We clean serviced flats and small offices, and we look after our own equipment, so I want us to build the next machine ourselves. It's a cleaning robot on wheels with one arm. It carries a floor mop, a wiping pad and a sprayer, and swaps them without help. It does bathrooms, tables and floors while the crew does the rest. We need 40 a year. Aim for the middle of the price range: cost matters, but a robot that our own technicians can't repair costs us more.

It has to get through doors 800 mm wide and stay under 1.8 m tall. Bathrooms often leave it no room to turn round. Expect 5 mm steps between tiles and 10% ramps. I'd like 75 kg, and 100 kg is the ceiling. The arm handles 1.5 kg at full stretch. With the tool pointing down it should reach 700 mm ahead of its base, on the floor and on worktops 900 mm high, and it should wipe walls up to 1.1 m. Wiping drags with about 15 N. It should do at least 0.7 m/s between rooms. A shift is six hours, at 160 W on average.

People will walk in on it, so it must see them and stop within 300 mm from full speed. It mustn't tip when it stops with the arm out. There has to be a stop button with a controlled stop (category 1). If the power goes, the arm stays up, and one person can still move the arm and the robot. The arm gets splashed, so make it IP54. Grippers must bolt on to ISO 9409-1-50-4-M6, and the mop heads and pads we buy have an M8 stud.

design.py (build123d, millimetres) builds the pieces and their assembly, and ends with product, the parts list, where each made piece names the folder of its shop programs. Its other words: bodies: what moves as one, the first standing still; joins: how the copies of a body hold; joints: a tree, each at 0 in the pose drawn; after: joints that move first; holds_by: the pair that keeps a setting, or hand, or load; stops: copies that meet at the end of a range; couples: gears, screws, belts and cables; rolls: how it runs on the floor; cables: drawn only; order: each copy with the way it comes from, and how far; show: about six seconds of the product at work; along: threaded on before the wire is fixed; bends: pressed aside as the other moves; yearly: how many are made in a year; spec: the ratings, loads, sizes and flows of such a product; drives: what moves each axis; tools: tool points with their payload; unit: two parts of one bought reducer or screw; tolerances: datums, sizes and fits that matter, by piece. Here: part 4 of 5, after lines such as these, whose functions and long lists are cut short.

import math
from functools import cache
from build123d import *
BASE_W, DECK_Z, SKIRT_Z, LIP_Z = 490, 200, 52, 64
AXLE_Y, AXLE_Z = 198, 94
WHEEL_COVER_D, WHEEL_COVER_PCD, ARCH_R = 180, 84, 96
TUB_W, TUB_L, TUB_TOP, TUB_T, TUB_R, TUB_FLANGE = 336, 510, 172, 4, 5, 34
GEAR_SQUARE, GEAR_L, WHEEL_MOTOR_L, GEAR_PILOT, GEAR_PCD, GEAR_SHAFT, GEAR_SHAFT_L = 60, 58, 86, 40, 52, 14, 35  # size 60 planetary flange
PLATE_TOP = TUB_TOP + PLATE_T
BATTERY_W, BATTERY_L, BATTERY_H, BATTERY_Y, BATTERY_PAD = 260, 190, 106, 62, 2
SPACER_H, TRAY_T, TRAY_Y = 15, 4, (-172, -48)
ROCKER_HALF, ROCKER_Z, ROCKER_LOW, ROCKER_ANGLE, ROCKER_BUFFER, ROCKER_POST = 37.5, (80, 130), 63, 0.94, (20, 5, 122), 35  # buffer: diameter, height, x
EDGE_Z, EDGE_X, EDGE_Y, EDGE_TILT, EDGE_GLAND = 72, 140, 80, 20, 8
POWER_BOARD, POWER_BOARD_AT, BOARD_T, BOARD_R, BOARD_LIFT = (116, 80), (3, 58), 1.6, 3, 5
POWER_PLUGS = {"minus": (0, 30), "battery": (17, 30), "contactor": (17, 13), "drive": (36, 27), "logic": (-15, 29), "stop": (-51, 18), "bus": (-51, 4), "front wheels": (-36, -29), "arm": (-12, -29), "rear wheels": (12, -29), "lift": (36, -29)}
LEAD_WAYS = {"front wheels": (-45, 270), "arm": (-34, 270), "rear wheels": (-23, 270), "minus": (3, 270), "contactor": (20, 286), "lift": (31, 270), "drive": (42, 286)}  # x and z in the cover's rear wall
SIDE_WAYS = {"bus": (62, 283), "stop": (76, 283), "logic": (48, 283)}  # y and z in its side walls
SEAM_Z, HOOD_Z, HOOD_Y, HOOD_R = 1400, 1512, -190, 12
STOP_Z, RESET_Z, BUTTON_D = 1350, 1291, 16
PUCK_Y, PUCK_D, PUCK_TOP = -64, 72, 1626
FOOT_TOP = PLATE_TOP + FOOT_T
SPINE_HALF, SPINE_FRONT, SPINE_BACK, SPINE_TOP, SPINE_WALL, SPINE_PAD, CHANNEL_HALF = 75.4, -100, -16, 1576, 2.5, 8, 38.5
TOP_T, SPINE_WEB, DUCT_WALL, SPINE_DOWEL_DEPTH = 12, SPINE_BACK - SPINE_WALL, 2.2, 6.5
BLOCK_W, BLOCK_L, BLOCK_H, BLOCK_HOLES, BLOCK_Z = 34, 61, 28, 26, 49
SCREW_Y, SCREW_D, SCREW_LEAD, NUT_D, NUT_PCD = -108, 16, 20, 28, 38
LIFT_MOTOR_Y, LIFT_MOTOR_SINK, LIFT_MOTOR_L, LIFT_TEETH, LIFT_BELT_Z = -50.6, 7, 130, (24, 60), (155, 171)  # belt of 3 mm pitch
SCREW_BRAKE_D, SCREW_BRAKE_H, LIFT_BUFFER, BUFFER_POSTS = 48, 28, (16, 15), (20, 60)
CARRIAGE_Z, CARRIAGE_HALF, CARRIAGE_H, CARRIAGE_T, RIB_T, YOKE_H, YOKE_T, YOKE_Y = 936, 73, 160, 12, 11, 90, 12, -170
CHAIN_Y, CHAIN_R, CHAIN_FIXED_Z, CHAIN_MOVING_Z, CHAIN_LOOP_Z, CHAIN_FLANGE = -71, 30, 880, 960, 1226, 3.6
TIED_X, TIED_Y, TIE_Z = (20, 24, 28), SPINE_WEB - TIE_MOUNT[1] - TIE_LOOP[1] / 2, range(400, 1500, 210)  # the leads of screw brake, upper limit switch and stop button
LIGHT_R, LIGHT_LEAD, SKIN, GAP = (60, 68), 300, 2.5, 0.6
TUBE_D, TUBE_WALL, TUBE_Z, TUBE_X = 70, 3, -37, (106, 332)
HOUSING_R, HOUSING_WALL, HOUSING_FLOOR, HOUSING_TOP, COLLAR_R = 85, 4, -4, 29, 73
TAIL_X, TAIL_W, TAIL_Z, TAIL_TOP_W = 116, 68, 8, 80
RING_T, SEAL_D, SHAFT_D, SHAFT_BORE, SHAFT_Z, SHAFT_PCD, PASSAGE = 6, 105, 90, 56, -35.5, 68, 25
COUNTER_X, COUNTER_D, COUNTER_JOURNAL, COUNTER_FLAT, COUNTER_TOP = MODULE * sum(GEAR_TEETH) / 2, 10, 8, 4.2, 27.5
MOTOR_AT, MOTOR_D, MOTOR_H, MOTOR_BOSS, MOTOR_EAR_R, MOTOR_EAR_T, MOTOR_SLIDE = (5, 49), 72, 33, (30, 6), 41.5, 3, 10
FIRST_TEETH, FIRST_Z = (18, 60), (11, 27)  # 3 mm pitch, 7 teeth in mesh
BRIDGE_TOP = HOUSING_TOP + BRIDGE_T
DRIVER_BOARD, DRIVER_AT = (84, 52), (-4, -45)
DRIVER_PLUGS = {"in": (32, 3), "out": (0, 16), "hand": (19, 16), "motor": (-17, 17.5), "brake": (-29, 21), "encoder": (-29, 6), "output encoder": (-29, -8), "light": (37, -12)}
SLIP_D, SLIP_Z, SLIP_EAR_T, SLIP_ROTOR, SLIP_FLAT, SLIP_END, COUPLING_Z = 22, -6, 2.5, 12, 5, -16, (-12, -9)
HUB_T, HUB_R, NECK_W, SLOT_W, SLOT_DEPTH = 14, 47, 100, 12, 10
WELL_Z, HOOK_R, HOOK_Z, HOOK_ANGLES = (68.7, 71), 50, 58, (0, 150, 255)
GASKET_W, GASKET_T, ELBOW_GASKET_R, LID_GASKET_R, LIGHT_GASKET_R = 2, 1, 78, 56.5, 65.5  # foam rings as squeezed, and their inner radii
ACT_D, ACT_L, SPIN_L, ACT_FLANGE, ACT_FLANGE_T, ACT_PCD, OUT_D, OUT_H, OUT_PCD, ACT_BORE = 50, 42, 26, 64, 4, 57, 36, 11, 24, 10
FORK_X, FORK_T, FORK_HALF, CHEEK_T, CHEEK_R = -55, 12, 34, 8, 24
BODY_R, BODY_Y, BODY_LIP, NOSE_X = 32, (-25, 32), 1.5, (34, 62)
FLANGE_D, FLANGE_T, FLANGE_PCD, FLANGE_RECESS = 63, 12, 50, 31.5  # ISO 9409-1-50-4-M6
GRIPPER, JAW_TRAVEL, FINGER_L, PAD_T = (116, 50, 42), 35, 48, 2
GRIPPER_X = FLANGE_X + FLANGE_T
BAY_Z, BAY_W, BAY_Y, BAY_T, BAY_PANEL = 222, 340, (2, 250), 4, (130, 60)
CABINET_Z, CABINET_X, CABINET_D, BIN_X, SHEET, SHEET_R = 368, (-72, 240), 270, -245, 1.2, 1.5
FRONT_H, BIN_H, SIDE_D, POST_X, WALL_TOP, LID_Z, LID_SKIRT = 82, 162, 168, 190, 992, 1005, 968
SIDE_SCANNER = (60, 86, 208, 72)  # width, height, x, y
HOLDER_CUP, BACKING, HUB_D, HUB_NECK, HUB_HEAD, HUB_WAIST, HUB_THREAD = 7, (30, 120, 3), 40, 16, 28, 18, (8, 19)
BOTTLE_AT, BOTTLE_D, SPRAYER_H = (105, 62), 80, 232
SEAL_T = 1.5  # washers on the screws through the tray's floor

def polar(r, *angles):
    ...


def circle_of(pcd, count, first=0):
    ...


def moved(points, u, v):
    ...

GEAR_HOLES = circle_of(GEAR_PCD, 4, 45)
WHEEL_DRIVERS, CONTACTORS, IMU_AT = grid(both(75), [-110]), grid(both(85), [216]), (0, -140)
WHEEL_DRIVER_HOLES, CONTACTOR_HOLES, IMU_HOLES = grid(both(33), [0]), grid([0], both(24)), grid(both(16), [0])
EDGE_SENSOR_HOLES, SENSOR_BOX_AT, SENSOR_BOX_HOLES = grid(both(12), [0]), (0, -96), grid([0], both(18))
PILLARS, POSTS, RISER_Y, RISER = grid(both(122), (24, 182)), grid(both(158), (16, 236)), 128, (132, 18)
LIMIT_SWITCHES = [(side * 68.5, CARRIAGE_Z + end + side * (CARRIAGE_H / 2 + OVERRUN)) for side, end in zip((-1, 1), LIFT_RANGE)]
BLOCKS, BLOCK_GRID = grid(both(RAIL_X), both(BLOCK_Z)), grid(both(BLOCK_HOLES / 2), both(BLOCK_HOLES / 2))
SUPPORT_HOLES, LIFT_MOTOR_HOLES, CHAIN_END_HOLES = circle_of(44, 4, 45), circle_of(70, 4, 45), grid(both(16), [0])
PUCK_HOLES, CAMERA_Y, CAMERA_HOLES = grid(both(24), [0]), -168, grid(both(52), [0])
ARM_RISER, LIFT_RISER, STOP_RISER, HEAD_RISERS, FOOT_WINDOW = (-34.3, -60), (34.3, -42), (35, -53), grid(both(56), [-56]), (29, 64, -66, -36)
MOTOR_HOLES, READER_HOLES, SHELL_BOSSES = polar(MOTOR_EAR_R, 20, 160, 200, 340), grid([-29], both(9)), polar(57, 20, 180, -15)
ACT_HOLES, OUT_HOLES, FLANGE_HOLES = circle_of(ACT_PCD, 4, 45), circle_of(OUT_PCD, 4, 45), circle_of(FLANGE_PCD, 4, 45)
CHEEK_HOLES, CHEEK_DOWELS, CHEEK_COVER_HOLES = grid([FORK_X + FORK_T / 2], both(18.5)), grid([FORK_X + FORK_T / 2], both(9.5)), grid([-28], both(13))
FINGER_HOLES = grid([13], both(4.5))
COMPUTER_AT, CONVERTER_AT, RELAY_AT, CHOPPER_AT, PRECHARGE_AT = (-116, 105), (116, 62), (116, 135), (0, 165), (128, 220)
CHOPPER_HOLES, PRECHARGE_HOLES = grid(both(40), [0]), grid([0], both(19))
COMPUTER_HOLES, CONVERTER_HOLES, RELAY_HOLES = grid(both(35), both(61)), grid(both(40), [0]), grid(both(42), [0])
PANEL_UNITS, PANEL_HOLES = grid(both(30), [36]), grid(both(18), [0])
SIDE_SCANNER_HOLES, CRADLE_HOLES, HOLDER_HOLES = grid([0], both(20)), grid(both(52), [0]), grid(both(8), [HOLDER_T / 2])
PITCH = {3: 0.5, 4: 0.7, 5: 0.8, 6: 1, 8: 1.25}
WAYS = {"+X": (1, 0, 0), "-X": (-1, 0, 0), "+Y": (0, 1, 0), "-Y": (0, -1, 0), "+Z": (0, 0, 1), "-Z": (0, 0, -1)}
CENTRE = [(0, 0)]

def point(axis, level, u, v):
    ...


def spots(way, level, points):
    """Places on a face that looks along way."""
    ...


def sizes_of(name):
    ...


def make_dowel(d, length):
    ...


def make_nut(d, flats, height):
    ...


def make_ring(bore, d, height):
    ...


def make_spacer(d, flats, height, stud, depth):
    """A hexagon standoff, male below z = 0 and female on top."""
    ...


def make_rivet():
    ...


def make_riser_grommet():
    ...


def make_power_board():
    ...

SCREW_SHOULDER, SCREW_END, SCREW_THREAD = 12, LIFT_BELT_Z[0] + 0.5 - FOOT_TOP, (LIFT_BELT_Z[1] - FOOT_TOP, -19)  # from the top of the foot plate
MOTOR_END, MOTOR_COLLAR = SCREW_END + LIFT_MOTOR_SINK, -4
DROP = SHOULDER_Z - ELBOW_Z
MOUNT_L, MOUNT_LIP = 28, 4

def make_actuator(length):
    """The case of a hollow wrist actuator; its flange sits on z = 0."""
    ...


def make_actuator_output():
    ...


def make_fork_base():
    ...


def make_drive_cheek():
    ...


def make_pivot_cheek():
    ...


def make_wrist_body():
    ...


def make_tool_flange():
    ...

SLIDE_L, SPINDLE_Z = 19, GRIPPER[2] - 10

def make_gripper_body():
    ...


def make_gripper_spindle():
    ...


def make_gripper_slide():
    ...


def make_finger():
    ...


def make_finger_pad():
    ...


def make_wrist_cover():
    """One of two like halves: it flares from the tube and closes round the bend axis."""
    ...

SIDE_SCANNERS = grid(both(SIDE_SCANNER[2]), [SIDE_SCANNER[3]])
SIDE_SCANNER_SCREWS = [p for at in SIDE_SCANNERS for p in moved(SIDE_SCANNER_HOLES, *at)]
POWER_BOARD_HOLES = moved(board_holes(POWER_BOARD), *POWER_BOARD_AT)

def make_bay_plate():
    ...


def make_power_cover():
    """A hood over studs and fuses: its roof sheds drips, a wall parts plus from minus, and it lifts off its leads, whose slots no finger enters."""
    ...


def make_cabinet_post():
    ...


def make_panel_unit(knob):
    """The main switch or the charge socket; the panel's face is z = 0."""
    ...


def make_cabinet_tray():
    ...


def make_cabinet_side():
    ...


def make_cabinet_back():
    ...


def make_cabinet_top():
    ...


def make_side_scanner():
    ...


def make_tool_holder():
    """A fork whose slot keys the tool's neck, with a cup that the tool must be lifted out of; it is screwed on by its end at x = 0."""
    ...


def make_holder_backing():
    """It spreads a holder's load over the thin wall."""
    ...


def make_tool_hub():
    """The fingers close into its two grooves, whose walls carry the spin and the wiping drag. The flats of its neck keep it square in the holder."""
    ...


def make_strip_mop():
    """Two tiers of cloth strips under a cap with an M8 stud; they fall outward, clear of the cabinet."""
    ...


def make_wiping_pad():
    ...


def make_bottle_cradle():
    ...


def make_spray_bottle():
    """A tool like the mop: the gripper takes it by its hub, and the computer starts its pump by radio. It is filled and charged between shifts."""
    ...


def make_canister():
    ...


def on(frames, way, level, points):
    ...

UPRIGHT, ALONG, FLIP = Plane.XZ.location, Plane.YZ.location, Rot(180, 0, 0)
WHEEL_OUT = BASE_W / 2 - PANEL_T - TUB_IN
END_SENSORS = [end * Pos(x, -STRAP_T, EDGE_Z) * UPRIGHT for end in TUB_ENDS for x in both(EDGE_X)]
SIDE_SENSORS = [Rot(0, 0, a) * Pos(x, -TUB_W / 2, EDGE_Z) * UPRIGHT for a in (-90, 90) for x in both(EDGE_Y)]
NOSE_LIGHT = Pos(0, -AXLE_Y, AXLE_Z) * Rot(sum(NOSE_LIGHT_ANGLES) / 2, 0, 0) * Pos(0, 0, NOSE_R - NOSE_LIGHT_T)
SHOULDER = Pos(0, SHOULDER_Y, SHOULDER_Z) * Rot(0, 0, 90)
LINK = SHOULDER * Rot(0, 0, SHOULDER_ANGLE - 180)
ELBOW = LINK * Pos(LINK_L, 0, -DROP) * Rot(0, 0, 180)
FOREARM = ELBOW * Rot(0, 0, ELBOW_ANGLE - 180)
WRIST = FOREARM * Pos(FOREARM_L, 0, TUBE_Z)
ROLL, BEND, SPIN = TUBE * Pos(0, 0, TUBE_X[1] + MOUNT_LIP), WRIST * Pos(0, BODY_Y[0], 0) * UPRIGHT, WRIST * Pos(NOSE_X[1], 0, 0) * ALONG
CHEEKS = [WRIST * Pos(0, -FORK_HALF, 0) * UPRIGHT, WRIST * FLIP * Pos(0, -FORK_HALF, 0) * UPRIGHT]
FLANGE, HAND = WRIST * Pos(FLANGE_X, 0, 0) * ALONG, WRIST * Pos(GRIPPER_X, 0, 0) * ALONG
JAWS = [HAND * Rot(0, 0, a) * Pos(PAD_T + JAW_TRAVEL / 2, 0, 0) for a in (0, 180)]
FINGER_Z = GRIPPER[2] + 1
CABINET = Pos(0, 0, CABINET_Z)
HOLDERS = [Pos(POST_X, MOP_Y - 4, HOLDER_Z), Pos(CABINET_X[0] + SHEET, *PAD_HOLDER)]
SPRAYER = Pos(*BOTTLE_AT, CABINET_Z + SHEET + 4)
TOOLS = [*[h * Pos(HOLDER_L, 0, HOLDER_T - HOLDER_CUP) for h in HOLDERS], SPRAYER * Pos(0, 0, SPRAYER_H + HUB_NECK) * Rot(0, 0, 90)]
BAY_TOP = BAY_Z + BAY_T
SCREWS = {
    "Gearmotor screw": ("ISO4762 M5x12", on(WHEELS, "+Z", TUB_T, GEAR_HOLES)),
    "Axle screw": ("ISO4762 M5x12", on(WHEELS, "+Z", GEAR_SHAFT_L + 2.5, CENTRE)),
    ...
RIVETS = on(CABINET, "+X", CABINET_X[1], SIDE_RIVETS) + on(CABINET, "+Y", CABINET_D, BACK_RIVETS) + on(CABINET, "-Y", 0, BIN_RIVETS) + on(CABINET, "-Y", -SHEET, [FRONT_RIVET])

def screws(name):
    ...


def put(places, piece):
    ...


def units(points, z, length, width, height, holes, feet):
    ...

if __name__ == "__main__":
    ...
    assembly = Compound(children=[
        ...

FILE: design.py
        WRIST * make_fork_base(),  # Fork base-1
        *put(on(CHEEKS, "+Z", -8, CHEEK_DOWELS), make_dowel(5, 16)),  # Cheek dowel
        CHEEKS[0] * make_drive_cheek(),  # Drive cheek-1
        CHEEKS[1] * make_pivot_cheek(),  # Pivot cheek-1
        CHEEKS[1] * Pos(0, 0, -6.5) * make_ring(8, 10.96, 10),  # Cheek bush-1
        FLANGE * Pos(0, 0, 2) * make_ring(7, ACT_BORE - 0.04, 5),  # Flange bush-1
        *put([WRIST, WRIST * FLIP], make_wrist_cover()),  # Wrist cover
        WRIST * make_wrist_body(),  # Wrist body-1
        *put(on(WRIST, "-Y", BODY_Y[1] - BODY_LIP, CENTRE), make_ring(15, 17.9, 5)),  # Wrist bearing inner
        *put(on(WRIST, "-Y", BODY_Y[1] - BODY_LIP, CENTRE), make_ring(17.95, 24, 5)),  # Wrist bearing outer
        SPIN * make_actuator(SPIN_L),  # Spin actuator-1
        SPIN * make_actuator_output(),  # Spin actuator output-1
        FLANGE * make_tool_flange(),  # Tool flange-1
        HAND * Pos(0, FLANGE_PCD / 2, -6.5) * make_dowel(6, 12),  # Flange pin-1
        HAND * make_gripper_body(),  # Gripper body-1
        HAND * Pos(0, 0, SPINDLE_Z) * make_gripper_spindle(),  # Gripper spindle-1
        *put(JAWS, make_gripper_slide()),  # Gripper jaw
        *put([j * Pos(0, 0, FINGER_Z) for j in JAWS], make_finger()),  # Finger
        *put([j * Pos(-PAD_T, 0, FINGER_Z + FINGER_L - 17) * ALONG for j in JAWS], make_finger_pad()),  # Finger pad
        Pos(0, 0, DECK_Z) * make_riser_grommet(),  # Riser grommet-1
        Pos(0, 0, BAY_Z) * make_bay_plate(),  # Bay plate-1
        *put(spots("+Z", BAY_TOP, POSTS), make_cabinet_post()),  # Cabinet post
        *units([COMPUTER_AT], BAY_TOP, 100, 112, 52, COMPUTER_HOLES, (90, 130)),  # Computer
        *units([CONVERTER_AT], BAY_TOP, 70, 50, 30, CONVERTER_HOLES, (88, 40)),  # Converter
        *units([RELAY_AT], BAY_TOP, 74, 70, 23, RELAY_HOLES, (92, 30)),  # Safety relay
        *units(CONTACTORS, BAY_TOP, 44, 38, 54, CONTACTOR_HOLES, (30, 56)),  # Contactor
        *units([CHOPPER_AT], BAY_TOP, 70, 40, 26, CHOPPER_HOLES, (88, 30)),  # Brake chopper
        *units([PRECHARGE_AT], BAY_TOP, 28, 28, 15, PRECHARGE_HOLES, (16, 46)),  # Precharge resistor
        *put(spots("+Z", BAY_TOP, POWER_BOARD_HOLES), make_spacer(3, 5, BOARD_LIFT, 4, 4)),  # Power board spacer
        Pos(*POWER_BOARD_AT, BAY_TOP + BOARD_LIFT) * make_power_board(),  # Power board-1
        Pos(0, 0, BAY_TOP) * make_power_cover(),  # Power cover-1
        Pos(PANEL_UNITS[0][0], BAY_Y[1], BAY_Z + PANEL_UNITS[0][1]) * Rot(-90, 0, 0) * make_panel_unit(True),  # Main switch-1
        Pos(PANEL_UNITS[1][0], BAY_Y[1], BAY_Z + PANEL_UNITS[1][1]) * Rot(-90, 0, 0) * make_panel_unit(False),  # Charge socket-1
        CABINET * make_cabinet_tray(),  # Cabinet tray-1
        CABINET * make_cabinet_side(),  # Cabinet side-1
        CABINET * make_cabinet_back(),  # Cabinet back-1
        *put(RIVETS, make_rivet()),  # Cabinet rivet
        Pos(0, 0, LID_SKIRT) * make_cabinet_top(),  # Cabinet top-1
        *put(spots("+Z", CABINET_Z, SIDE_SCANNERS), make_side_scanner()),  # Side laser scanner
        *put(HOLDERS, make_tool_holder()),  # Tool holder
        *put([h * Pos(-SHEET - BACKING[2], 0, 0) * ALONG for h in HOLDERS], make_holder_backing()),  # Holder backing
        *put(TOOLS, make_tool_hub()),  # Tool hub
        TOOLS[0] * Pos(0, 0, -HUB_NECK) * make_strip_mop(),  # Strip mop-1
        TOOLS[1] * Pos(0, 0, -HUB_NECK) * make_wiping_pad(),  # Wiping pad-1
        Pos(*BOTTLE_AT, CABINET_Z + SHEET) * make_bottle_cradle(),  # Bottle cradle-1
        *put(on(CABINET, "+Z", SHEET + 4, moved(CRADLE_HOLES, *BOTTLE_AT)), make_nut(4, 7, 5)),  # Cradle nut
        *put(on(CABINET, "+Z", SHEET, SIDE_SCANNER_SCREWS) + on(CABINET, "-Z", 0, moved(CRADLE_HOLES, *BOTTLE_AT)), make_ring(4.2, 9, SEAL_T)),  # Small sealing washer
        *put(on(CABINET, "+Z", SHEET, POSTS), make_ring(6.2, 14, SEAL_T)),  # Large sealing washer
        SPRAYER * make_spray_bottle(),  # Spray bottle-1
        Pos(BIN_X + 72, 162, CABINET_Z + SHEET) * make_canister(),  # Canister-1
        *screws("Gearmotor screw"),  # Gearmotor screw
        *screws("Axle screw"),  # Axle screw
        *screws("Wheel cover screw"),  # Wheel cover screw
        *screws("Edge sensor screw"),  # Edge sensor screw
        *screws("Tub end screw"),  # Tub end screw
        *screws("Tray screw"),  # Tray screw
        *screws("Unit screw"),  # Unit screw
        *screws("Power board screw"),  # Power board screw
        *screws("Strap screw"),  # Strap screw
        *screws("Battery stop screw"),  # Battery stop screw
        *screws("Belly screw"),  # Belly screw
        *screws("Deck screw"),  # Deck screw
        *screws("Pivot screw"),  # Pivot screw
        *screws("Pivot set screw"),  # Pivot set screw
        *screws("Foot screw"),  # Foot screw
        *screws("Spine screw"),  # Spine screw
        *screws("Top screw"),  # Top screw
        *screws("Rail screw"),  # Rail screw
        *screws("Limit switch screw"),  # Limit switch screw
        *screws("Lift motor screw"),  # Lift motor screw
        *screws("Support screw"),  # Support screw
        *screws("Pulley end screw"),  # Pulley end screw
        *screws("Screw brake screw"),  # Screw brake screw
        *screws("Face screw"),  # Face screw
        *screws("Face guide screw"),  # Face guide screw
        *screws("Block screw"),  # Block screw
        *screws("Nut screw"),  # Nut screw
        *screws("Nut block screw"),  # Nut block screw
        *screws("Chain screw"),  # Chain screw
        *screws("Chain end screw"),  # Chain end screw
        *screws("Puck screw"),  # Puck screw
        *screws("Shell screw"),  # Shell screw
        *screws("Scanner screw"),  # Scanner screw
        *screws("Column screw"),  # Column screw
        *screws("Cap screw"),  # Cap screw
        *screws("Camera screw"),  # Camera screw
        *screws("Yoke screw"),  # Yoke screw
        *screws("Boom screw"),  # Boom screw
        *screws("Sleeve screw"),  # Sleeve screw
        *screws("Ring screw"),  # Ring screw
        *screws("Gear screw"),  # Gear screw
        *screws("Counter pulley set screw"),  # Counter pulley set screw
        *screws("Motor screw"),  # Motor screw
        *screws("Encoder screw"),  # Encoder screw
        *screws("Bridge screw"),  # Bridge screw
        *screws("Tail screw"),  # Tail screw
        *screws("Slip ring screw"),  # Slip ring screw
        *screws("Driver screw"),  # Driver screw
        *screws("Drum screw"),  # Drum screw
        *screws("Hub screw"),  # Hub screw
        *screws("Link screw"),  # Link screw
        *screws("Link lid screw"),  # Link lid screw
        *screws("Link cover screw"),  # Link cover screw
        *screws("Forearm cover screw"),  # Forearm cover screw
        *screws("Plug screw"),  # Plug screw
        *screws("Tube screw"),  # Tube screw
        *screws("Mount screw"),  # Mount screw
        *screws("Actuator screw"),  # Actuator screw
        *screws("Fork screw"),  # Fork screw
        *screws("Bend screw"),  # Bend screw
        *screws("Cheek screw"),  # Cheek screw
        *screws("Wrist cover screw"),  # Wrist cover screw
        *screws("Flange screw"),  # Flange screw
        *screws("Gripper screw"),  # Gripper screw
        *screws("Finger screw"),  # Finger screw
        *screws("Pillar screw"),  # Pillar screw
        *screws("Post screw"),  # Post screw
        *screws("Bay screw"),  # Bay screw
        *screws("Power cover screw"),  # Power cover screw
        *screws("Panel screw"),  # Panel screw
        *screws("Cabinet screw"),  # Cabinet screw
        *screws("Side scanner screw"),  # Side scanner screw
        *screws("Cradle screw"),  # Cradle screw
        *screws("Holder screw"),  # Holder screw
        *screws("Cabinet top screw"),  # Cabinet top screw
    ])


# Electrics
# Rails
#   BAT    25.6 V, 100 A            battery (100 A BMS and fuse) > main switch > power board; leads of 10 mm2
#   DRIVE  25.6 V, 44 A, 87 A peak  power board > contactor 1 > contactor 2 > power board > four plugs with fuses, 20 A for the arm and 25 A for the others; 2.5 mm2, CAN, RUN and FAST
#          contactor 2 closes 0.3 s after the first, once the resistor across it has charged the drives; the chopper burns what a full battery can't take back
#   LOGIC  25.6 V, 5 A              power board, ahead of the contactors (7.5 A fuse) > converter > safety relay > side scanners and sensor box
#   CHARGE 29 V, 15 A               socket > the battery's own charge port (20 A fuse), ahead of the main switch; 2.5 mm2. The socket's pilot contact goes to the safety relay
#   12 V, 8 A                       converter > computer; its USB ports give 5 V to the other scanners, the camera and the inertial sensor
#   5 V, 3.3 V, 0.3 A               on each joint driver, for its controller and encoders
# Loads
#   wheel motors, brakes, encoders   12 A peak each   two dual wheel drivers, a plug each; one hybrid cable a motor
#   lift servo, brake, encoder       17 A peak        its own driver, on the lift plug; the limit switches and the screw's brake are plugged into it
#   shoulder and elbow motors        6 A peak each    joint driver boards, chained on the arm plug through the drag chain and a slip ring in each joint
#   their brakes, the light ring     0.3 A each       switched outputs of the joint drivers (1 A fuse)
#   motor and output encoders        5 V              two inputs of each joint driver
#   roll, bend, spin; gripper        3 A; 1 A peak    their own drivers, on the elbow board's hand plug (10 A fuse, 1 mm2), through a slip ring in each actuator
#   nose light                       output of the front wheel driver
#   floor edge sensors               24 V, 0.3 A      with the front scanner's field output through the sensor box to the safety relay
# CAN has 120 ohm at each end, on the power board and in the gripper; computer, wheel drivers and lift servo are on short stubs without one.
# Stop, category 1. The button, a scanner's field, a floor edge sensor or the charger's plug trips the safety relay.
#   Its instant output RUN goes low at once: through the power board's stop plug and a core of each drive lead it reaches both wheel drivers, the lift servo,
#   both joint drivers, the wrist and the gripper, and a lead of its own tells the computer. Each drive then ramps down by itself, whatever CAN says:
#   the base at 2 m/s2 (0.21 m from 0.8 m/s, with 0.06 s to respond) or at 1 m/s2 with the arm out (0.11 m from 0.4 m/s), the lift in 0.1 s, shoulder and elbow in 0.3 s.
#   0.5 s after the trip the contactors open, and without DRIVE all brakes close. The lift is then wound with its key; the arm's brakes yield to 45 N at the elbow or wrist.
#   The wheel brakes are soft on purpose: 4 x 2.5 N m slow it at 1.2 m/s2, under the 1.4 that tips it with the arm out; they hold a ramp of 12%, and 130 N push it away.
#   After the button or the charger, the reset button starts it again; after a scanner or sensor it goes on by itself once the field has been free for 2 s.
# Fields. The computer asks the relay for a field set, and the relay selects it in the side scanners and the floor edge sensors. Its second instant output, FAST,
#   is high only with the full field; without it the drives hold the base to 0.3 m/s (0.07 m to stop), the lift to 0.1 and the hand to 0.25 m/s.
#   With the arm under 350, in the scanners' plane, the fields leave out its sector. The floor edge sensors guard the way beneath the scanners and the arm:
#   they see a foot or a lying person 270 ahead and 170 beside with the full field, and 100 all round with the others.
# Controller limits: 0.8 m/s ahead and back, 0.5 sideways (0.09 m to stop, where the floor edge sensors see 170), 0.4 with the arm out.
#   The lift stops and backs off when its force departs from the arm's weight by 45 N m over the hand's reach beyond the wheels, and by 140 N at most:
#   41 N at full reach, where 68 N lift the rear wheels. Apart from that, it does so when the inertial sensor finds the base tilted by 0.5 degrees during a lift move.
WORLD = Pos()


def cable(d, colour, *legs):
    """A cable along legs (body, frame, corners), each corner bent to three diameters, or to the radius that follows its place."""
    corners = [(body, (frame * Pos(p[:3])).position) for body, frame, points in legs for p in points]
    radii = [p[3] if len(p) > 3 else 3.02 * d for _, _, points in legs for p in points]
    runs = [b - a for (_, a), (_, b) in zip(corners, corners[1:])]
    ways = [run.normalized() for run in runs]
    setback = [0, *[r * math.tan(math.radians(a.get_angle(b)) / 2) for r, a, b in zip(radii[1:], ways, ways[1:])], 0]
    through = []
    for k, way in enumerate(ways):
        fit = min(1, runs[k].length / max(setback[k] + setback[k + 1], 1e-9))
        for body, p in ((corners[k][0], corners[k][1] + way * setback[k] * fit), (corners[k + 1][0], corners[k + 1][1] - way * setback[k + 1] * fit)):
            if not through or (p - Vector(through[-1][1])).length > 0.5:
                through.append([body, [round(v, 2) for v in p], [round(v, 4) for v in way]])
    return {"d": d, "finish": f"{colour} rubber", "through": through}


def laid(d, colour, *points):
    return cable(d, colour, ("base", WORLD, points))


def plug(name, dx=0, dy=0):
    height = 10.5 if name in ("minus", "battery", "contactor", "drive") else 2  # a lug lies on top of its stud
    return (POWER_BOARD_AT[0] + POWER_PLUGS[name][0] + dx, POWER_BOARD_AT[1] + POWER_PLUGS[name][1] + dy, BAY_TOP + BOARD_LIFT + BOARD_T + height)


def drive_lead(name, *start):
    """From the base over the battery, up into the bay and through its slot in the power cover to its plug."""
    x, z = LEAD_WAYS[name]
    return [(*start, LANE_Z), (x, RISER_Y, LANE_Z), (x, RISER_Y, z), (x, 92, z), *down_to(plug(name), z)]


def socket(unit, level):
    """The places along the row of sockets in a unit's top."""
    return lambda dx, dy=0: (unit[0] + dx, unit[1] + dy, level)


def down_to(end, z):
    return [(*end[:2], z), end]


def up_from(start, z):
    return down_to(start, z)[::-1]


def arch(d, colour, start, end, z):
    return laid(d, colour, *up_from(start, z), *down_to(end, z))


def lane(x, front, end, z, *round_about):
    """Over the battery, up into the bay and down to a socket."""
    return [(x, front, LANE_Z), (x, RISER_Y, LANE_Z), (x, RISER_Y, z), *[(*p, z) for p in round_about], *down_to(end, z)]


def driver_plug(name, dx=0, dy=0, dz=0):
    return (DRIVER_AT[0] + DRIVER_PLUGS[name][0] + dx, DRIVER_AT[1] + DRIVER_PLUGS[name][1] + dy, PLUG_Z + dz)


def joint_cables(body, frame):
    def to_motor(x):
        return (x, MOTOR_AT[1] - math.sqrt((MOTOR_D / 2) ** 2 - (x - MOTOR_AT[0]) ** 2), PLUG_Z)

    return [cable(4, "black", (body, frame, [driver_plug("motor"), to_motor(driver_plug("motor")[0])])),
            cable(2.5, "yellow", (body, frame, [driver_plug("brake"), to_motor(-26)])),
            cable(2.5, "grey", (body, frame, [driver_plug("encoder"), driver_plug("encoder", -11), (-44, MOTOR_AT[1], PLUG_Z), (MOTOR_AT[0] - MOTOR_D / 2, MOTOR_AT[1], PLUG_Z)])),
            cable(2.5, "grey", (body, frame, [driver_plug("output encoder"), driver_plug("output encoder", -25), (-58, -28, PLUG_Z), (-58, -22, 22), (-50, -5, 22), (-34, -5, 22)]))]


def into_driver(aside=0):
    return [(TAIL_X - 4, aside, PLUG_Z), (96 - aside / 2, aside - 4, PLUG_Z), driver_plug("in", 38 - aside / 2, aside), driver_plug("in", 0, aside)]


def arm_core(d, colour, aside):
    """One core of the lead from power board to shoulder: bundled with the others up the column, beside them in the drag chain, and above them through the carriage."""
    across, half, y, z = 1 if aside else -2, aside / 2, CHAIN_Y + aside, CARRIAGE_Z - aside
    sides = ((1, 0), (1, -1), (0, -1), (-1, -1), (-1, 1), (1, 1), (1, 0))
    bundle = [(p[0] + across, p[1] + dy * half, p[2] + dz * half) for p, (dy, dz) in zip([*drive_lead("arm", *ARM_RISER)[::-1], (*ARM_RISER, 400)], sides)]
    over_motor = [(CHAIN_R, y, CHAIN_MOVING_Z - 1.5 - 0.6 * aside), (CHAIN_R, -112 + aside / 4, z)]
    to_boom = [(CHAIN_R, -126, z), (68, -132, z), (68, YOKE_Y - 3, z), (0, YOKE_Y - 3, z), (0.7 * aside, -205, CARRIAGE_Z - 0.7 * aside)]
    return cable(d, colour, ("base", WORLD, [*bundle, (-CHAIN_R, y, 500), (-CHAIN_R, y, CHAIN_FIXED_Z + 22), (-CHAIN_R, y, LOOP_TOP, CHAIN_R)]),
                 ("carriage", WORLD, [(CHAIN_R, y, LOOP_TOP, CHAIN_R), *over_motor, *to_boom]), ("carriage", SHOULDER, into_driver(-aside)))


def link_core(d, colour, aside):
    """One core of the lead from shoulder to elbow, down to the slip ring and on from its rotor."""
    return [cable(d, colour, ("carriage", SHOULDER, [driver_plug("out", aside), (aside, 0, PLUG_Z), (aside, 0, HOUSING_TOP)])),
            cable(d, colour, ("middle link", LINK, [(0, aside, SLIP_END), (0, aside, CABLE_Z), (200, aside, CABLE_Z), (236, aside, PLUG_Z - DROP)]), ("middle link", ELBOW, into_driver(-aside)))]


def gland(sensor):
    return tuple((sensor * Pos(0, 0, -8)).position)


LANE_Z, PLUG_Z, CABLE_Z = TUB_TOP - 4.5, BRIDGE_TOP + BOARD_LIFT + BOARD_T + 3, SHAFT_Z - SLOT_DEPTH + 3
FRONT, REAR, IMU, BOX = *[socket(at, SKIRT_Z + 20) for at in WHEEL_DRIVERS], socket(IMU_AT, SKIRT_Z + 8), socket(SENSOR_BOX_AT, SKIRT_Z + 14)
FIRST, SECOND, CHOPPER, PRECHARGE = *[socket(at, BAY_TOP + 50) for at in CONTACTORS], socket(CHOPPER_AT, BAY_TOP + 22), socket(PRECHARGE_AT, BAY_TOP + 11)
COMPUTER, CONVERTER, RELAY = socket(COMPUTER_AT, BAY_TOP + 48), socket(CONVERTER_AT, BAY_TOP + 26), socket(RELAY_AT, BAY_TOP + 19)
BATTERY, SERVO = socket((0, RISER_Y), SKIRT_Z + BATTERY_H - 8), socket((0, LIFT_MOTOR_Y), FOOT_TOP - LIFT_MOTOR_SINK + LIFT_MOTOR_L)
MOTOR_TOP, PANEL_Z, PANEL_BACK = AXLE_Z + 28.5, BAY_Z + PANEL_UNITS[0][1], BAY_Y[1] - 32
OVER_TOP, LOOP_TOP, LIMIT_Y = SPINE_TOP + TOP_T + 4.5, CHAIN_LOOP_Z + CHAIN_R, SPINE_FRONT - 10
CHAIN_UP, CHAIN_DOWN = [(-CHAIN_R, CHAIN_Y, CHAIN_FIXED_Z + 22), (-CHAIN_R, CHAIN_Y, LOOP_TOP)], [(CHAIN_R, CHAIN_Y, LOOP_TOP), (CHAIN_R, CHAIN_Y, CHAIN_MOVING_Z + 22)]
LUG_Z, (LOGIC_Y, SIDE_Z) = plug("minus")[2], SIDE_WAYS["logic"]

ARM_CORES = ((3.4, "red", -3.6), (3, "green", 0), (3.4, "black", 3.6))  # diameter, colour and place
GLANDS, (LOW_SWITCH, HIGH_SWITCH) = [gland(sensor) for sensor in END_SENSORS + SIDE_SENSORS], LIMIT_SWITCHES

# Red and black leads of the supply have one core and ring lugs; the others have several, with a plug at each unit. Plugs and service loops aren't drawn
CABLES = [
    # Supply
    laid(6.5, "black", *up_from(BATTERY(3), LUG_Z), plug("minus", 0, 3)),
    laid(6.5, "red", *up_from(BATTERY(-5), PANEL_Z), (-38, 140, PANEL_Z), (-38, PANEL_BACK, PANEL_Z)),
    laid(6.5, "red", *up_from(plug("battery"), 277), (20, 140, 277), (-24, 196, PANEL_Z), (-24, PANEL_BACK, PANEL_Z)),
    laid(6.5, "red", *up_from(plug("contactor"), 286), (20, 140, 286), *down_to(FIRST(-10), 330)), arch(6.5, "red", FIRST(10), SECOND(-10), 304),
    laid(6.5, "red", *up_from(plug("drive", 3), 286), (42, 112, 286), (36, 128, 286), (36, 160, 286), *down_to(SECOND(10), 320)),
    laid(2, "red", *up_from(SECOND(-15, 4), 284), (72, 230, 284), (120, 230, 284), *down_to(PRECHARGE(6), 284)), arch(2, "red", SECOND(15), PRECHARGE(-6), 288),
    laid(3.4, "red", plug("drive", 3, 6), (42, 108, LUG_Z), (24, 116, LUG_Z), (24, 139, LUG_Z), (24, 139, 264), *down_to(CHOPPER(24), 264)),
    laid(3.4, "black", *up_from(plug("minus", 0, -3), 270), (3, 110, 270), *down_to(CHOPPER(-20), 270)),
    laid(7, "orange", *up_from(BATTERY(13), 262), (13, 170, 262), (30, 200, PANEL_Z), (30, PANEL_BACK, PANEL_Z)),
    laid(4, "yellow", *up_from(plug("logic"), SIDE_Z), (10, LOGIC_Y, SIDE_Z), (80, LOGIC_Y, SIDE_Z), *down_to(CONVERTER(-22), SIDE_Z)), arch(4, "yellow", CONVERTER(22), RELAY(28), 272),
    laid(4, "yellow", *up_from(CONVERTER(0), 302), (80, 4, 302), (-74, 4, 302), *down_to(COMPUTER(42), 302)),
    laid(3, "green", *up_from(plug("bus"), SIDE_Z), (-80, plug("bus")[1], SIDE_Z), *down_to(COMPUTER(32), 288)),
    # Stop circuit; each side scanner has 24 V, its two safety outputs and two cores that select its field on one lead, and its data on another
    arch(3, "yellow", SECOND(0), RELAY(-16), 296), arch(3, "yellow", FIRST(0), RELAY(-22), 314),
    laid(3, "yellow", *up_from(plug("stop"), SIDE_Z), (-68, plug("stop")[1], SIDE_Z), (-68, plug("stop")[1], 326), (-68, 108, 326), (84, 108, 326), *down_to(RELAY(-10), 326)),  # RUN and FAST
    laid(3, "yellow", *up_from(RELAY(4), 340), (50, 152, 340), *down_to(COMPUTER(-16, 3), 340)),  # tripped, and the field set asked for
    laid(3, "yellow", (38, PANEL_BACK, PANEL_Z), (38, 204, PANEL_Z), (60, 186, PANEL_Z), *down_to(RELAY(9), PANEL_Z + 4)),  # the charger's pilot
    laid(6, "yellow", *up_from(BOX(14, 2), 118), (50, -48, 118), *lane(50, -48, RELAY(-3), 333, (66, 153))),
    laid(3, "yellow", (24, -160, DECK_Z), (24, -160, 122), *down_to(BOX(2, -2.6), 122)),
    laid(4, "grey", (7.5, -42, STOP_Z), (TIED_X[2], -42, STOP_Z), *down_to((TIED_X[2], TIED_Y, TIE_Z[0] - 25), RESET_Z),
         *down_to((*STOP_RISER, LANE_Z), 335), *lane(44, -20, RELAY(-28), 274, (54, 146))),
    laid(3, "grey", (-7.5, -38, RESET_Z), (-26, -38, RESET_Z), (-26, -38, STOP_Z), (-7.5, -38, STOP_Z)),
    *[laid(4, "yellow", (x - math.copysign(SIDE_SCANNER[0] / 2, x), y + 14, 358), *down_to(RELAY(dx), 358)) for (x, y), dx in zip(SIDE_SCANNERS, (14, 21))],
    # Wheels
    laid(7, "black", *up_from(FRONT(19), 130), (-44, -80, 130), (-44, -50, LANE_Z), *drive_lead("front wheels", -44, -20)),
    laid(7, "black", *up_from(REAR(-19), 130), (22, -76, 130), (22, -45, LANE_Z), *drive_lead("rear wheels", 22, -10)),
    arch(6, "black", FRONT(2), (-73, -AXLE_Y, MOTOR_TOP), 146), arch(6, "black", FRONT(10), (60, -AXLE_Y, MOTOR_TOP), 142),
    *[cable(6, "black", ("base", WORLD, [*up_from(REAR(dx), z), (x, -60, z), (x, 178, z)]), ("rear axle", WORLD, down_to((end, AXLE_Y, MOTOR_TOP), z)))
      for dx, x, z, end in ((-10, -146, 150, -70), (-2, 146, 150, 70))],
    *[laid(3, "grey", start, (start[0], -239, EDGE_Z), (start[0], -239, 134), *down_to(end, 134)) for start, end in zip(GLANDS, (BOX(-10, -2.6), BOX(19, -2.6)))],
    *[laid(3, "grey", start, (start[0], 240, EDGE_Z), (start[0], 240, 140), (start[0], -44, 140), (start[0], -44, 109), *down_to(end, 109)) for start, end in zip(GLANDS[2:], (BOX(21, 3.4), BOX(-10, 2.6)))],
    *[laid(3, "grey", start, (math.copysign(150, start[0]), start[1], EDGE_Z), (math.copysign(150, start[0]), start[1], z), *([(math.copysign(150, start[0]), -50, z)] if start[1] > 0 else []), *down_to(end, z))
      for start, end, z in zip(GLANDS[4:], (BOX(-18, 2.6), BOX(-25), BOX(26, -3), BOX(27, 3)), (100, 91, 91, 100))],
    *[laid(1.4, colour, (dx - 120, *tuple(NOSE_LIGHT.position)[1:]), (dx - 120, -250, 150), *down_to(FRONT(dx - 5), 150)) for colour, dx in (("red", -0.8), ("black", 0.8))],
    # Lift
    laid(7, "black", *up_from(SERVO(-9, 8), 343), (*LIFT_RISER, 343), *drive_lead("lift", *LIFT_RISER)),
    laid(3, "grey", (LOW_SWITCH[0], LIMIT_Y, LOW_SWITCH[1] - 6), (LOW_SWITCH[0], LIMIT_Y, 203), (-32.5, LIMIT_Y, 203), (-32.5, -84, 203), (-32.5, -84, 331), *down_to(SERVO(-20, -12), 331)),
    laid(3, "grey", (HIGH_SWITCH[0], LIMIT_Y, HIGH_SWITCH[1] + 6), (HIGH_SWITCH[0], LIMIT_Y, 1540), (TIED_X[1], LIMIT_Y, 1540), *down_to(SERVO(TIED_X[1], TIED_Y - LIFT_MOTOR_Y), 1540)),
    laid(3, "yellow", (0, SCREW_Y + SCREW_BRAKE_D / 2, 1556), *down_to(SERVO(TIED_X[0], TIED_Y - LIFT_MOTOR_Y), 1556)),
    # Sensors
    laid(4, "blue", (-24, -160, DECK_Z), (-24, -160, 157), (-51, -130, 157), (-51, -60, LANE_Z), *lane(-51, -30, COMPUTER(12), 308, (-62, 116))),
    laid(3, "blue", *up_from(IMU(0), 82), (-34, -120, 82), (-34, -76, 82), (-28.6, -48, 82), *lane(-28.6, -48, COMPUTER(22), 290)),
    laid(4, "blue", (-PUCK_D / 2, PUCK_Y, OVER_TOP), (*HEAD_RISERS[0], OVER_TOP), *lane(*HEAD_RISERS[0], COMPUTER(2), 314)),
    laid(4, "blue", (30, CAMERA_Y, HOOD_Z), (30, CAMERA_Y, OVER_TOP), (42, -110, OVER_TOP), (*HEAD_RISERS[1], OVER_TOP), *lane(*HEAD_RISERS[1], COMPUTER(-8), 346)),
    *[laid(4, "blue", (x - math.copysign(SIDE_SCANNER[0] / 2, x), y, 351), *down_to(COMPUTER(dx), 351)) for (x, y), dx in zip(SIDE_SCANNERS, (-38, -24))],
    # Arm: two highly flexible cores of 2.5 mm2 for DRIVE and a lead with CAN, RUN and FAST, tied to both end brackets of the drag chain
    cable(9.9, "#1a2038", ("base", WORLD, CHAIN_UP), ("carriage", WORLD, CHAIN_DOWN)),
    *[arm_core(*core) for core in ARM_CORES],
    *joint_cables("carriage", SHOULDER), *joint_cables("middle link", ELBOW),
    cable(2.5, "white", ("carriage", SHOULDER, [driver_plug("light"), driver_plug("light", dz=8), (*polar(LIGHT_R[0], LIGHT_LEAD)[0], 62), (*polar(LIGHT_R[0], LIGHT_LEAD)[0], WELL_Z[1])])),
    *[lead for core in ARM_CORES for lead in link_core(*core)],
    cable(5, "black", ("middle link", ELBOW, [driver_plug("hand"), (0, 0, PLUG_Z), (0, 0, HOUSING_TOP)])),
    cable(5, "black", ("forearm", FOREARM, [(0, 0, SLIP_END), (0, 0, CABLE_Z), (60, 0, CABLE_Z), (85, 0, TUBE_Z - 4), (140, 0, TUBE_Z - 4), (240, 0, TUBE_Z - 16), (TUBE_X[1] + MOUNT_LIP - ACT_L, 0, TUBE_Z - 16)])),
    # Each wrist lead runs from one slip ring to the next, so none is twisted
    cable(4.5, "black", ("fork", WRIST, [(FORK_X - 17, 0, 0), (FORK_X + 8, 0, 0), (FORK_X + 8, 46, 0), (0, 46, 0), (0, BODY_Y[0] + ACT_L, 0)])),
    cable(4.5, "black", ("wrist", WRIST, [(8, 19.3, 0), (20, 20.5, 0), (NOSE_X[1] - SPIN_L, 20.5, 0)])),
    cable(4.5, "black", ("gripper", WRIST, [(NOSE_X[1] - 6, 0, 0), (GRIPPER_X - 2, 0, 0)])),
]


# Names of copies, places and ways
def each(name, count, first=1):
    return [f"{name}-{k}" for k in range(first, first + count)]


def share(name, k=0, parts=1):
    """The k-th of so many equal shares of one kind of screw."""
    count = len(SCREWS[name][1]) // parts
    return each(name, count, k * count + 1)


def ones(*names, k=1):
    return [f"{name}-{k}" for name in names]


def every(*names):
    return [copy for name in names for copy in share(name)]


def at(frame, x=0, y=0, z=0):
    return [round(v, 4) for v in (frame * Pos(x, y, z)).position]


def toward(frame, way="+Z"):
    return [round(v, 6) for v in (frame * Pos(WAYS[way])).position - frame.position]


def step(copies, way="+Z", travel=60, frame=Pos()):
    return {"put": [copies] if isinstance(copies, str) else copies, "from": toward(frame, way), "travel": travel}


def fasten(name, k=0, parts=1):
    """One step for each way that these screws go in."""
    ways = {}
    for copy in share(name, k, parts):
        ways.setdefault(tuple(toward(SCREWS[name][1][int(copy.rpartition("-")[2]) - 1])), []).append(copy)
    return [{"put": copies, "from": list(way), "travel": sizes_of(SCREWS[name][0])[1] + 2} for way, copies in ways.items()]


def group(name, *steps):
    return {"group": name, "steps": list(steps)}


def first(copy):
    return {"put": [copy] if isinstance(copy, str) else copy}


def wound(copy):
    # An endless belt is looped over its pulleys as the last of them goes in, and then tensioned
    return {"put": [copy], "in_place": "wound"}


def fetched(tool, lift, *places):
    """A tool goes in the way that the arm takes it out: up, and then from place to place."""
    return {"put": [tool], "path": [[0, 0, lift], *[[round(b[0] - a[0], 2), round(b[1] - a[1], 2), 0] for a, b in zip(places, places[1:])]]}


def threads(size, way, level, points, depth, male=False, pitch=None):
    return [{"male": male, "d": size, "pitch": pitch or PITCH[size], "from": point(way[1], level, u, v), "to": point(way[1], level - depth * int(way[0] + "1"), u, v)} for u, v in points]


def pinned(d, way, level, points, position=0.03):
    """Dowel holes in a face; the second of a pair meets a slot or holds a diamond pin."""
    return [{"at": point(way[1], level - 3 * int(way[0] + "1"), u, v), "d": d, "position": position} for u, v in points]


def made(name, material, finish):
    return {name: {"folder": name.lower().replace(" ", "_"), "material": material, "finish": finish}}


def bought(name, grams, finish="black plastic", material="steel", tapped_holes=(), **more):
    return {"bought": name, "grams": grams, "finish": finish, "material": material, **({"threads": list(tapped_holes)} if tapped_holes else {}), **more}


def spacer(size, height, stud, depth, grams):
    return bought(f"hexagon standoff M{size} x {height}, male-female", grams, "zinc steel", "steel", threads(size, "+Z", 0, CENTRE, stud, True) + threads(size, "+Z", height, CENTRE, depth))


def pulley(teeth, pitch, grams, set_screw=None):
    size, z, bore, reach = set_screw or (0, 0, 0, 0)
    return bought(f"timing pulley HTD {pitch}M, {teeth} teeth", grams, "aluminium", "aluminium", threads(size, "+X", reach, [(0, z)], reach - bore / 2) if set_screw else ())


AL, AL_SHEET, STAINLESS, NYLON = "aluminium 6061-T6", "aluminium 5052-H32", "stainless steel 304", "PA12"
WHITE, BLACK = "#f1efea paint", "#18181b anodised"
GEARMOTOR = "brushless planetary gear motor 24 V 150 W, 10 N m, 25:1, size 60, with encoder and spring brake 0.1 N m"
LIFT_SERVO = "brushless servo motor 24 V 200 W 0.64 N m, 60 flange, with CAN driver, stop and creep inputs, multi-turn absolute encoder and spring brake 1.3 N m"
FLAT_MOTOR = "flat brushless motor 24 V 80 W, 72 x 39, 1.15 N m, with encoder and spring brake 0.8 N m"
ACTUATOR = "hollow-shaft servo actuator 24 V 50 W, 6 N m, planetary 50:1, IP65, with CAN driver, stop input, absolute encoder, brake 0.2 N m and slip ring 10 A"
SPINNER = "hollow-shaft servo actuator 24 V 40 W, planetary 15:1, IP65, with CAN driver, stop input, absolute encoder and slip ring"
GRIPPER_UNIT = "electric parallel gripper 24 V 10 W, 70 mm, 60 N, servo motor with encoder, CAN driver with 120 ohm termination, stop input and self-locking twin lead screw"
BALL_SCREW, RAIL, SUPPORT = "ball screw 1620 with flange nut, 16 mm, 20 mm lead", "profile rail HGR15 with HGH15CA blocks", "support unit FK12 with paired angular-contact bearings 7001"
SCREW_BRAKE = "spring-applied brake 24 V 7 W, 1.3 N m, 48 x 28, keyed bore 12"
CROSS_ROLLER, ENCODER = "crossed roller bearing RB8016, 80 x 120 x 16, sealed", "absolute magnetic ring encoder 39 mm, 5 V"
SLIP_RING = "capsule slip ring 22 x 35, 24 V, two rings of 20 A and four for signals"
BUFFER = bought("steel stop pin with urethane sleeve 10 x 12, M5 stud", 6, "black rubber", "steel", threads(5, "+Z", 0, CENTRE, 6, True))
WHEEL_THREADS = threads(5, "+Z", WHEEL_OUT, circle_of(WHEEL_COVER_PCD, 6, 30), 12)
OUTPUT_THREADS, BUTTON_THREAD = threads(3, "+Z", OUT_H, OUT_HOLES, 9), threads(BUTTON_D, "+Z", 0, CENTRE, 10, True, 1)
TOOL_STUD = threads(8, "+Z", 16, CENTRE, 16, True)
DARK_HEADS = ("Wheel cover screw", "Column screw", "Cap screw", "Scanner screw", "Yoke screw")

PIECES = {
    **made("Chassis tub", AL_SHEET, "black paint"), **made("Deck plate", AL, "aluminium"), **made("Electronics tray", AL_SHEET, "aluminium"),
    **made("Belly plate", AL_SHEET, "black paint"), **made("Tub end", AL_SHEET, "black paint"), **made("Riser grommet", NYLON, "black plastic"), **made("Battery strap", AL_SHEET, "aluminium"), **made("Base shell", "ABS", "#f1efea plastic"), **made("Side panel", "ABS", "#f1efea plastic"),
    **made("Axle beam", "aluminium 6063-T6", "aluminium"), **made("Axle end", AL_SHEET, "aluminium"), **made("Axle pivot", AL, "aluminium"),
    **made("Wheel cover", "ABS", "#f1efea plastic"), **made("Power board", "FR4", "green"), **made("Foot plate", AL, BLACK),
    **made("Column spine", "aluminium 6063-T6", BLACK), **made("Top plate", AL, BLACK), **made("Nut block", AL, BLACK), **made("Carriage", AL, BLACK),
    **made("Dark face", "PC", "#0b0b14 plastic"), **made("Face rail", "aluminium 6063-T6", BLACK), **made("Column cover", AL_SHEET, WHITE), **made("Column cap", NYLON, WHITE), **made("Boom", AL, BLACK),
    **made("Boom sleeve", NYLON, WHITE), **made("Joint housing", AL, "aluminium"), **made("Clamp ring", AL, "aluminium"),
    **made("Hollow shaft", AL, "#4a4a48 anodised"), **made("Output gear", "steel C45", "blackened steel"), **made("Countershaft", "steel C45", "blackened steel"),
    **made("Joint bridge", AL, "aluminium"), **made("Joint driver board", "FR4", "green"), **made("Shoulder cover", NYLON, WHITE), **made("Light board", "FR4", "white"),
    **made("Light ring", "resin", "#b9c4ff plastic"), **made("Shoulder lid", NYLON, WHITE), **made("Middle link", AL, "aluminium"), **made("Link lid", AL_SHEET, "aluminium"),
    **made("Link cover", NYLON, WHITE), **made("Elbow cover", NYLON, WHITE), **made("Elbow lid", NYLON, WHITE), **made("Forearm hub", AL, "aluminium"),
    **made("Forearm cover", NYLON, WHITE), **made("Forearm plug", AL, "aluminium"), **made("Forearm tube", AL, WHITE), **made("Roll mount", AL, "aluminium"),
    **made("Fork base", AL, "aluminium"), **made("Drive cheek", AL, "aluminium"), **made("Pivot cheek", AL, "aluminium"), **made("Wrist cover", NYLON, WHITE),
    **made("Wrist body", AL, WHITE), **made("Tool flange", AL, BLACK), **made("Finger", AL, BLACK), **made("Finger pad", "rubber NBR", "grey rubber"),
    **made("Bay plate", AL_SHEET, "aluminium"), **made("Cabinet post", AL, "aluminium"), **made("Cabinet tray", STAINLESS, "stainless steel"),
    **made("Cabinet side", STAINLESS, "stainless steel"), **made("Cabinet back", STAINLESS, "#1c1a18 paint"), **made("Cabinet top", NYLON, WHITE),
    **made("Holder backing", STAINLESS, "stainless steel"), **made("Tool holder", "acetal (POM)", "black plastic"), **made("Tool hub", "acetal (POM)", "white plastic"), **made("Bottle cradle", NYLON, "dark grey plastic"),
    **made("Battery stop", AL, "aluminium"), **made("Power cover", NYLON, "black plastic"), **made("Slip ring coupling", "rubber NBR", "black rubber"),
    **{name: {"bought": size, **({"finish": "blackened steel"} if name in DARK_HEADS else {})} for name, (size, _) in SCREWS.items()},
    **{name: {"bought": "ISO2338 5x16"} for name in ("Yoke dowel", "Link dowel", "Bridge dowel", "Plug dowel", "Cheek dowel", "Spine dowel")},
    "Link diamond pin": bought("hardened diamond locating pin 5 x 16, shank m6, head g6", 2, "steel"),
    "Foot dowel": {"bought": "ISO2338 8x20"}, "Stop pin": bought("hardened dowel pin ISO 8734, 6 m6 x 32", 7, "steel"), "Flange pin": {"bought": "ISO2338 6x12"},
    "Clinch nut": {"bought": "CLINCH M5"}, "Cabinet rivet": {"bought": "RIVET 4x2.4", "finish": "black paint"}, "Cradle nut": {"bought": "ISO10511 M4"},
    "Screw locknut": bought("bearing locknut M12 x 1 with set screw", 8, "blackened steel", "steel", threads(12, "+Z", 6, CENTRE, 6, pitch=1)),
    **{f"{name} bearing {ring}": {"bought": f"BEARING {size}"} for name, size in (("Counter", 698), ("Wrist", 6802)) for ring in ("inner", "outer")},
    **{f"Top bearing {ring}": bought("deep groove ball bearing 6000-2RS, 10 x 26 x 8", grams, "steel") for ring, grams in (("inner", 6), ("outer", 13))},
    "Jack pad": bought("rubber-metal pad 20 x 5 with M4 stud", 6, "black rubber", "steel and rubber", threads(4, "+Z", 0, CENTRE, 6, True)),
    "Axle buffer": bought("steel stop with urethane pad 20 x 5, 90 Shore A, M6 stud", 9, "black rubber", "steel", threads(6, "+Z", 0, CENTRE, 10, True)), "Axle buffer post": spacer(6, ROCKER_POST, 10, 12, 40),
    "Pivot bush": bought("flanged plain bearing 12 x 14 x 5, flange 20", 2, "brass", "sintered bronze"), "Pivot pin": bought("hardened dowel pin ISO 8734, 12 m6 x 80", 71, "steel"),
    **{f"{name} bush": bought(f"ABS cable bush {size}", 1, material="ABS") for name, size in (("Plug", "17 x 22 x 9"), ("Cheek", "8 x 11 x 10"), ("Flange", "7 x 10 x 5"))},
    "Axle washer": bought("large washer 5.3 x 20 x 1.5", 3, "zinc steel"),
    **{f"{name} sealing washer": bought(f"stainless washer with bonded EPDM seal, {size}", grams, "stainless steel", "stainless steel") for name, size, grams in (("Small", "4.2 x 9 x 1.5", 0.4), ("Large", "6.2 x 14 x 1.5", 1))},
    "Face glide": bought("acetal glide, head 12 x 1.3, M4 stud", 0.3, material="acetal (POM)", tapped_holes=threads(4, "+Z", 0, CENTRE, 6, True)),
    "Lift key": bought("T-handle hexagon key 5 x 75", 50, "red paint"), "Key plug": bought("blanking plug for hole 8, EPDM", 0.5, "white rubber", "rubber EPDM"),
    **{f"{name} gasket": bought(f"self-adhesive ring of soft closed-cell silicone foam, {2 * r:g} x {2 * (r + GASKET_W):g} x 1.5, at most 15 kPa when squeezed by a third", 0.4, "white rubber", "rubber silicone foam")
       for name, r in (("Elbow", ELBOW_GASKET_R), ("Shoulder", LID_GASKET_R), ("Light", LIGHT_GASKET_R))},
    "Button nut": bought("panel nut M16 x 1", 3, "zinc steel", "steel", threads(BUTTON_D, "+Z", 3, CENTRE, 3, pitch=1)),
    "Shell spacer": spacer(4, SPACER_H, 6, 11, 5), "Bay pillar": spacer(6, BAY_Z - PLATE_TOP, 10, 15, 26),
    "Power board spacer": spacer(3, BOARD_LIFT, 4, 4, 1), "Driver spacer": spacer(3, BOARD_LIFT, 4, 4, 1), "Joint buffer": BUFFER,
    "Lower buffer post": spacer(6, BUFFER_POSTS[0], 10, 12, 23), "Upper buffer post": spacer(6, BUFFER_POSTS[1], 10, 12, 68),
    "Lift buffer": bought("rubber buffer 16 x 15 with M6 stud", 9, "black rubber", "steel and rubber", threads(6, "+Z", 0, CENTRE, 10, True)),
    "Brush strip": bought("self-adhesive strip brush, bristles 15 long", 35, material="PA6", flexible=True), "Pulley washer": bought("large washer 4.3 x 18 x 1.5", 3, "zinc steel"),
    "Pulley key": bought("parallel key DIN 6885 A 3 x 3 x 12", 1, "steel"), "Screw brake": bought(SCREW_BRAKE, 220, "blackened steel"), "Screw brake disc": bought(SCREW_BRAKE, 30, "steel"),
    "Shell rest": bought("rubber buffer 10 x 15 with M4 stud", 3, "black rubber", "steel and rubber", threads(4, "+Z", 0, CENTRE, 6, True)),
    "Wheel gearmotor": bought(GEARMOTOR, 1650, "black paint", "steel", threads(5, "+Z", 0, GEAR_HOLES, 11)),
    "Wheel shaft": bought(GEARMOTOR, 70, "steel", "steel", threads(5, "+Z", GEAR_SHAFT_L, CENTRE, 13)),
    "Mecanum wheel A": bought("mecanum wheel 188 x 58, right-hand rollers, keyed hub 14", 1400, "dark grey plastic", "aluminium", WHEEL_THREADS),
    "Mecanum wheel B": bought("mecanum wheel 188 x 58, left-hand rollers, keyed hub 14", 1400, "dark grey plastic", "aluminium", WHEEL_THREADS),
    "Floor edge sensor": bought("multizone time-of-flight floor edge sensor 24 V, 60 degree fan, switching output with near and far limit, two ranges, IP65", 12, "black plastic", "ABS", threads(3, "-Z", 0, EDGE_SENSOR_HOLES, 8)),
    "Sensor box": bought("passive sensor distributor 24 V, 10 ports, IP65", 50, material="PA6"),
    "Wheel driver": bought("dual brushless motor driver 24 V 2 x 15 A, IP65, CAN, with stop and creep inputs and brake outputs", 140, "blue paint", "aluminium"),
    "Contactor": bought("sealed DC contactor 100 A, coil 24 V 3 W with suppressor, mirror contact", 180, material="PA6"),
    "Brake chopper": bought("brake chopper 30.5 V with resistor 2 ohm 50 W and fuse", 130, "aluminium", "aluminium"),
    "Precharge resistor": bought("aluminium-clad resistor 22 ohm 25 W", 20, "aluminium", "aluminium"),
    "Inertial sensor": bought("inertial sensor module 5 V, USB", 20, "orange paint", "aluminium"),
    "Battery": bought("LiFePO4 battery 25.6 V 40 Ah with 100 A BMS protection, thermistor, 100 A fuse and separate charge port with 20 A fuse", 9500, "dark grey plastic", "ABS"),
    "Battery pad": bought("self-adhesive EPDM foam strip 240 x 50 x 3", 6, "black rubber", "rubber EPDM foam"),
    "Nose light": bought("LED light strip 24 V 1 W", 8, "white plastic", "PC"),
    "Front laser scanner": bought("laser scanner 5 V 2 W with field output", 190, material="ABS"),
    "Top laser scanner": bought("laser scanner 360 degrees, 5 V 2 W", 170, "black plastic", "ABS", threads(4, "-Z", 0, PUCK_HOLES, 10)),
    "Side laser scanner": bought("laser scanner 24 V 4 W with two safety outputs and four field sets", 250, "black plastic", "aluminium", threads(4, "+Z", 0, SIDE_SCANNER_HOLES, 9)),
    "Depth camera": bought("stereo depth camera 5 V 3 W, USB", 90, material="aluminium"),
    "Profile rail": bought(RAIL, 1910, "blackened steel"), "Rail block": bought(RAIL, 180, "steel", "steel", threads(4, "-Y", -BLOCK_H, BLOCK_GRID, 5)),
    "Cable tie": bought("cable tie 2.5 with self-adhesive mount 19 x 19", 1, material="PA6"),
    "Limit switch": bought("inductive proximity sensor 24 V, 4 mm, factor 1", 12, material="PA6"),
    "Lift motor": bought(LIFT_SERVO, 1250, "black paint", "steel", threads(5, "-Z", 0, LIFT_MOTOR_HOLES, 10)), "Lift rotor": bought(LIFT_SERVO, 260, "steel", "steel", threads(4, "-Z", MOTOR_END, CENTRE, 12)),
    "Lift motor pulley": pulley(LIFT_TEETH[0], 3, 20), "Lift screw pulley": pulley(LIFT_TEETH[1], 3, 100),
    "Counter pulley": pulley(FIRST_TEETH[1], 3, 95, (3, sum(FIRST_Z) / 2, COUNTER_D, 14)),
    "Motor pinion": pulley(FIRST_TEETH[0], 3, 7),
    "Lift belt": bought("high-performance toothed belt HTD 246-3M-15, 3 mm pitch", 10, "black rubber", "rubber"),
    "Motor belt": bought("high-performance toothed belt HTD 285-3M-15, 3 mm pitch", 11, "black rubber", "rubber"),
    "Screw support": bought(SUPPORT, 210, "blackened steel"), "Support inner rings": bought(SUPPORT, 40, "steel"),
    "Ball screw": bought(BALL_SCREW, 1950, "steel", "steel", threads(12, "+Z", SCREW_THREAD[1] + 3, CENTRE, 10, True, 1) + threads(4, "-Z", SCREW_END, CENTRE, 12)), "Ball nut": bought(BALL_SCREW, 220, "steel"),
    "Drag chain fixed end": bought("fixed end bracket for drag chain 15 x 22", 10, material="PA6"), "Drag chain moving end": bought("moving end bracket for drag chain 15 x 22", 7, material="PA6"),
    "Emergency stop button": bought("emergency stop button 16 mm, 2 NC, 24 V", 30, "red plastic", "PA6", BUTTON_THREAD),
    "Reset button": bought("push button 16 mm, 1 NO, 24 V", 15, "blue plastic", "PA6", BUTTON_THREAD),
    "Joint bearing outer": bought(CROSS_ROLLER, 400, "steel"), "Joint bearing inner": bought(CROSS_ROLLER, 300, "steel"),
    "Lip seal": bought("radial shaft seal 90 x 105 x 6, NBR", 25, "black rubber", "rubber NBR"),
    "Slip ring": bought(SLIP_RING, 30, material="PA6"), "Slip ring rotor": bought(SLIP_RING, 20, material="PA6"),
    "Encoder ring": bought(ENCODER, 10, "dark grey paint"), "Encoder head": bought(ENCODER, 15, "green plastic", "aluminium", threads(3, "+Z", HOUSING_TOP, READER_HOLES, 6)),
    "Joint motor stator": bought(FLAT_MOTOR, 420, "black paint", "steel"), "Joint motor rotor": bought(FLAT_MOTOR, 180, "steel"),
    "Wrist actuator": bought(ACTUATOR, 300, BLACK, "aluminium"), "Wrist actuator output": bought(ACTUATOR, 60, "steel", "steel", OUTPUT_THREADS),
    "Spin actuator": bought(SPINNER, 180, BLACK, "aluminium"), "Spin actuator output": bought(SPINNER, 60, "steel", "steel", OUTPUT_THREADS),
    "Gripper body": bought(GRIPPER_UNIT, 380, BLACK, "aluminium"), "Gripper spindle": bought(GRIPPER_UNIT, 24, "steel"),
    "Gripper jaw": bought(GRIPPER_UNIT, 20, "steel", "steel", threads(3, "+Z", FINGER_Z, FINGER_HOLES, 7)),
    "Computer": bought("fanless computer 12 V 35 W with CAN, USB and Ethernet", 800, "black paint", "aluminium"),
    "Converter": bought("DC converter 24 V to 12 V 100 W", 200, "aluminium", "aluminium"),
    "Safety relay": bought("programmable two-channel safety relay 24 V 2 W with instant and timed outputs, and inputs for scanners and sensors", 200, "yellow plastic", "PA6"),
    "Main switch": bought("battery main switch 100 A", 80, "red plastic", "PA6"), "Charge socket": bought("keyed charge socket 29 V 15 A with pilot contact", 35, material="PA6"),
    "Strip mop": bought("microfibre strip mop head with M8 stud", 300, "#6f93cf fabric", "polyester", TOOL_STUD),
    "Wiping pad": bought("microfibre wiping pad 110 with M8 stud", 70, "#6f93cf fabric", "polyester", TOOL_STUD),
    "Spray bottle": bought("cordless spray bottle 0.6 l with pump, nozzle, radio trigger and M8 stud, filled", 820, "#4b2a5c plastic", "HDPE", threads(8, "+Z", SPRAYER_H + 16, CENTRE, 16, True)), "Canister": bought("canister 2 l, filled", 2100, "white plastic", "HDPE"),
}


def joint_bodies(k):
    """Of joint k: what stands with the housing, what turns with the output, the countershaft and the rotor."""
    n = k + 1
    fixed = ones("Joint housing", "Joint bearing outer", "Clamp ring", "Lip seal", "Encoder head", "Slip ring", "Motor belt", "Joint bridge", "Joint motor stator", "Joint driver board", "Link dowel", "Link diamond pin", k=n)
    fixed += [c for name in ("Bridge dowel", "Counter bearing outer", "Joint buffer") for c in each(name, 2, 2 * k + 1)] + each("Driver spacer", 4, 4 * k + 1)
    fixed += [c for name in ("Ring screw", "Motor screw", "Encoder screw", "Bridge screw", "Tail screw", "Slip ring screw", "Driver screw", "Drum screw") for c in share(name, k, 2)]
    output = ones("Joint bearing inner", "Hollow shaft", "Output gear", "Encoder ring", "Slip ring rotor", "Slip ring coupling", "Stop pin", k=n) + share("Gear screw", k, 2) + share("Hub screw", k, 2)
    counter = ones("Countershaft", "Counter pulley", "Counter pulley set screw", k=n) + each("Counter bearing inner", 2, 2 * k + 1)
    return fixed, output, counter, ones("Joint motor rotor", "Motor pinion", k=n)


TYRES = ["Mecanum wheel A-1", "Mecanum wheel B-1", "Mecanum wheel B-2", "Mecanum wheel A-2"]
J2, J3 = joint_bodies(0), joint_bodies(1)
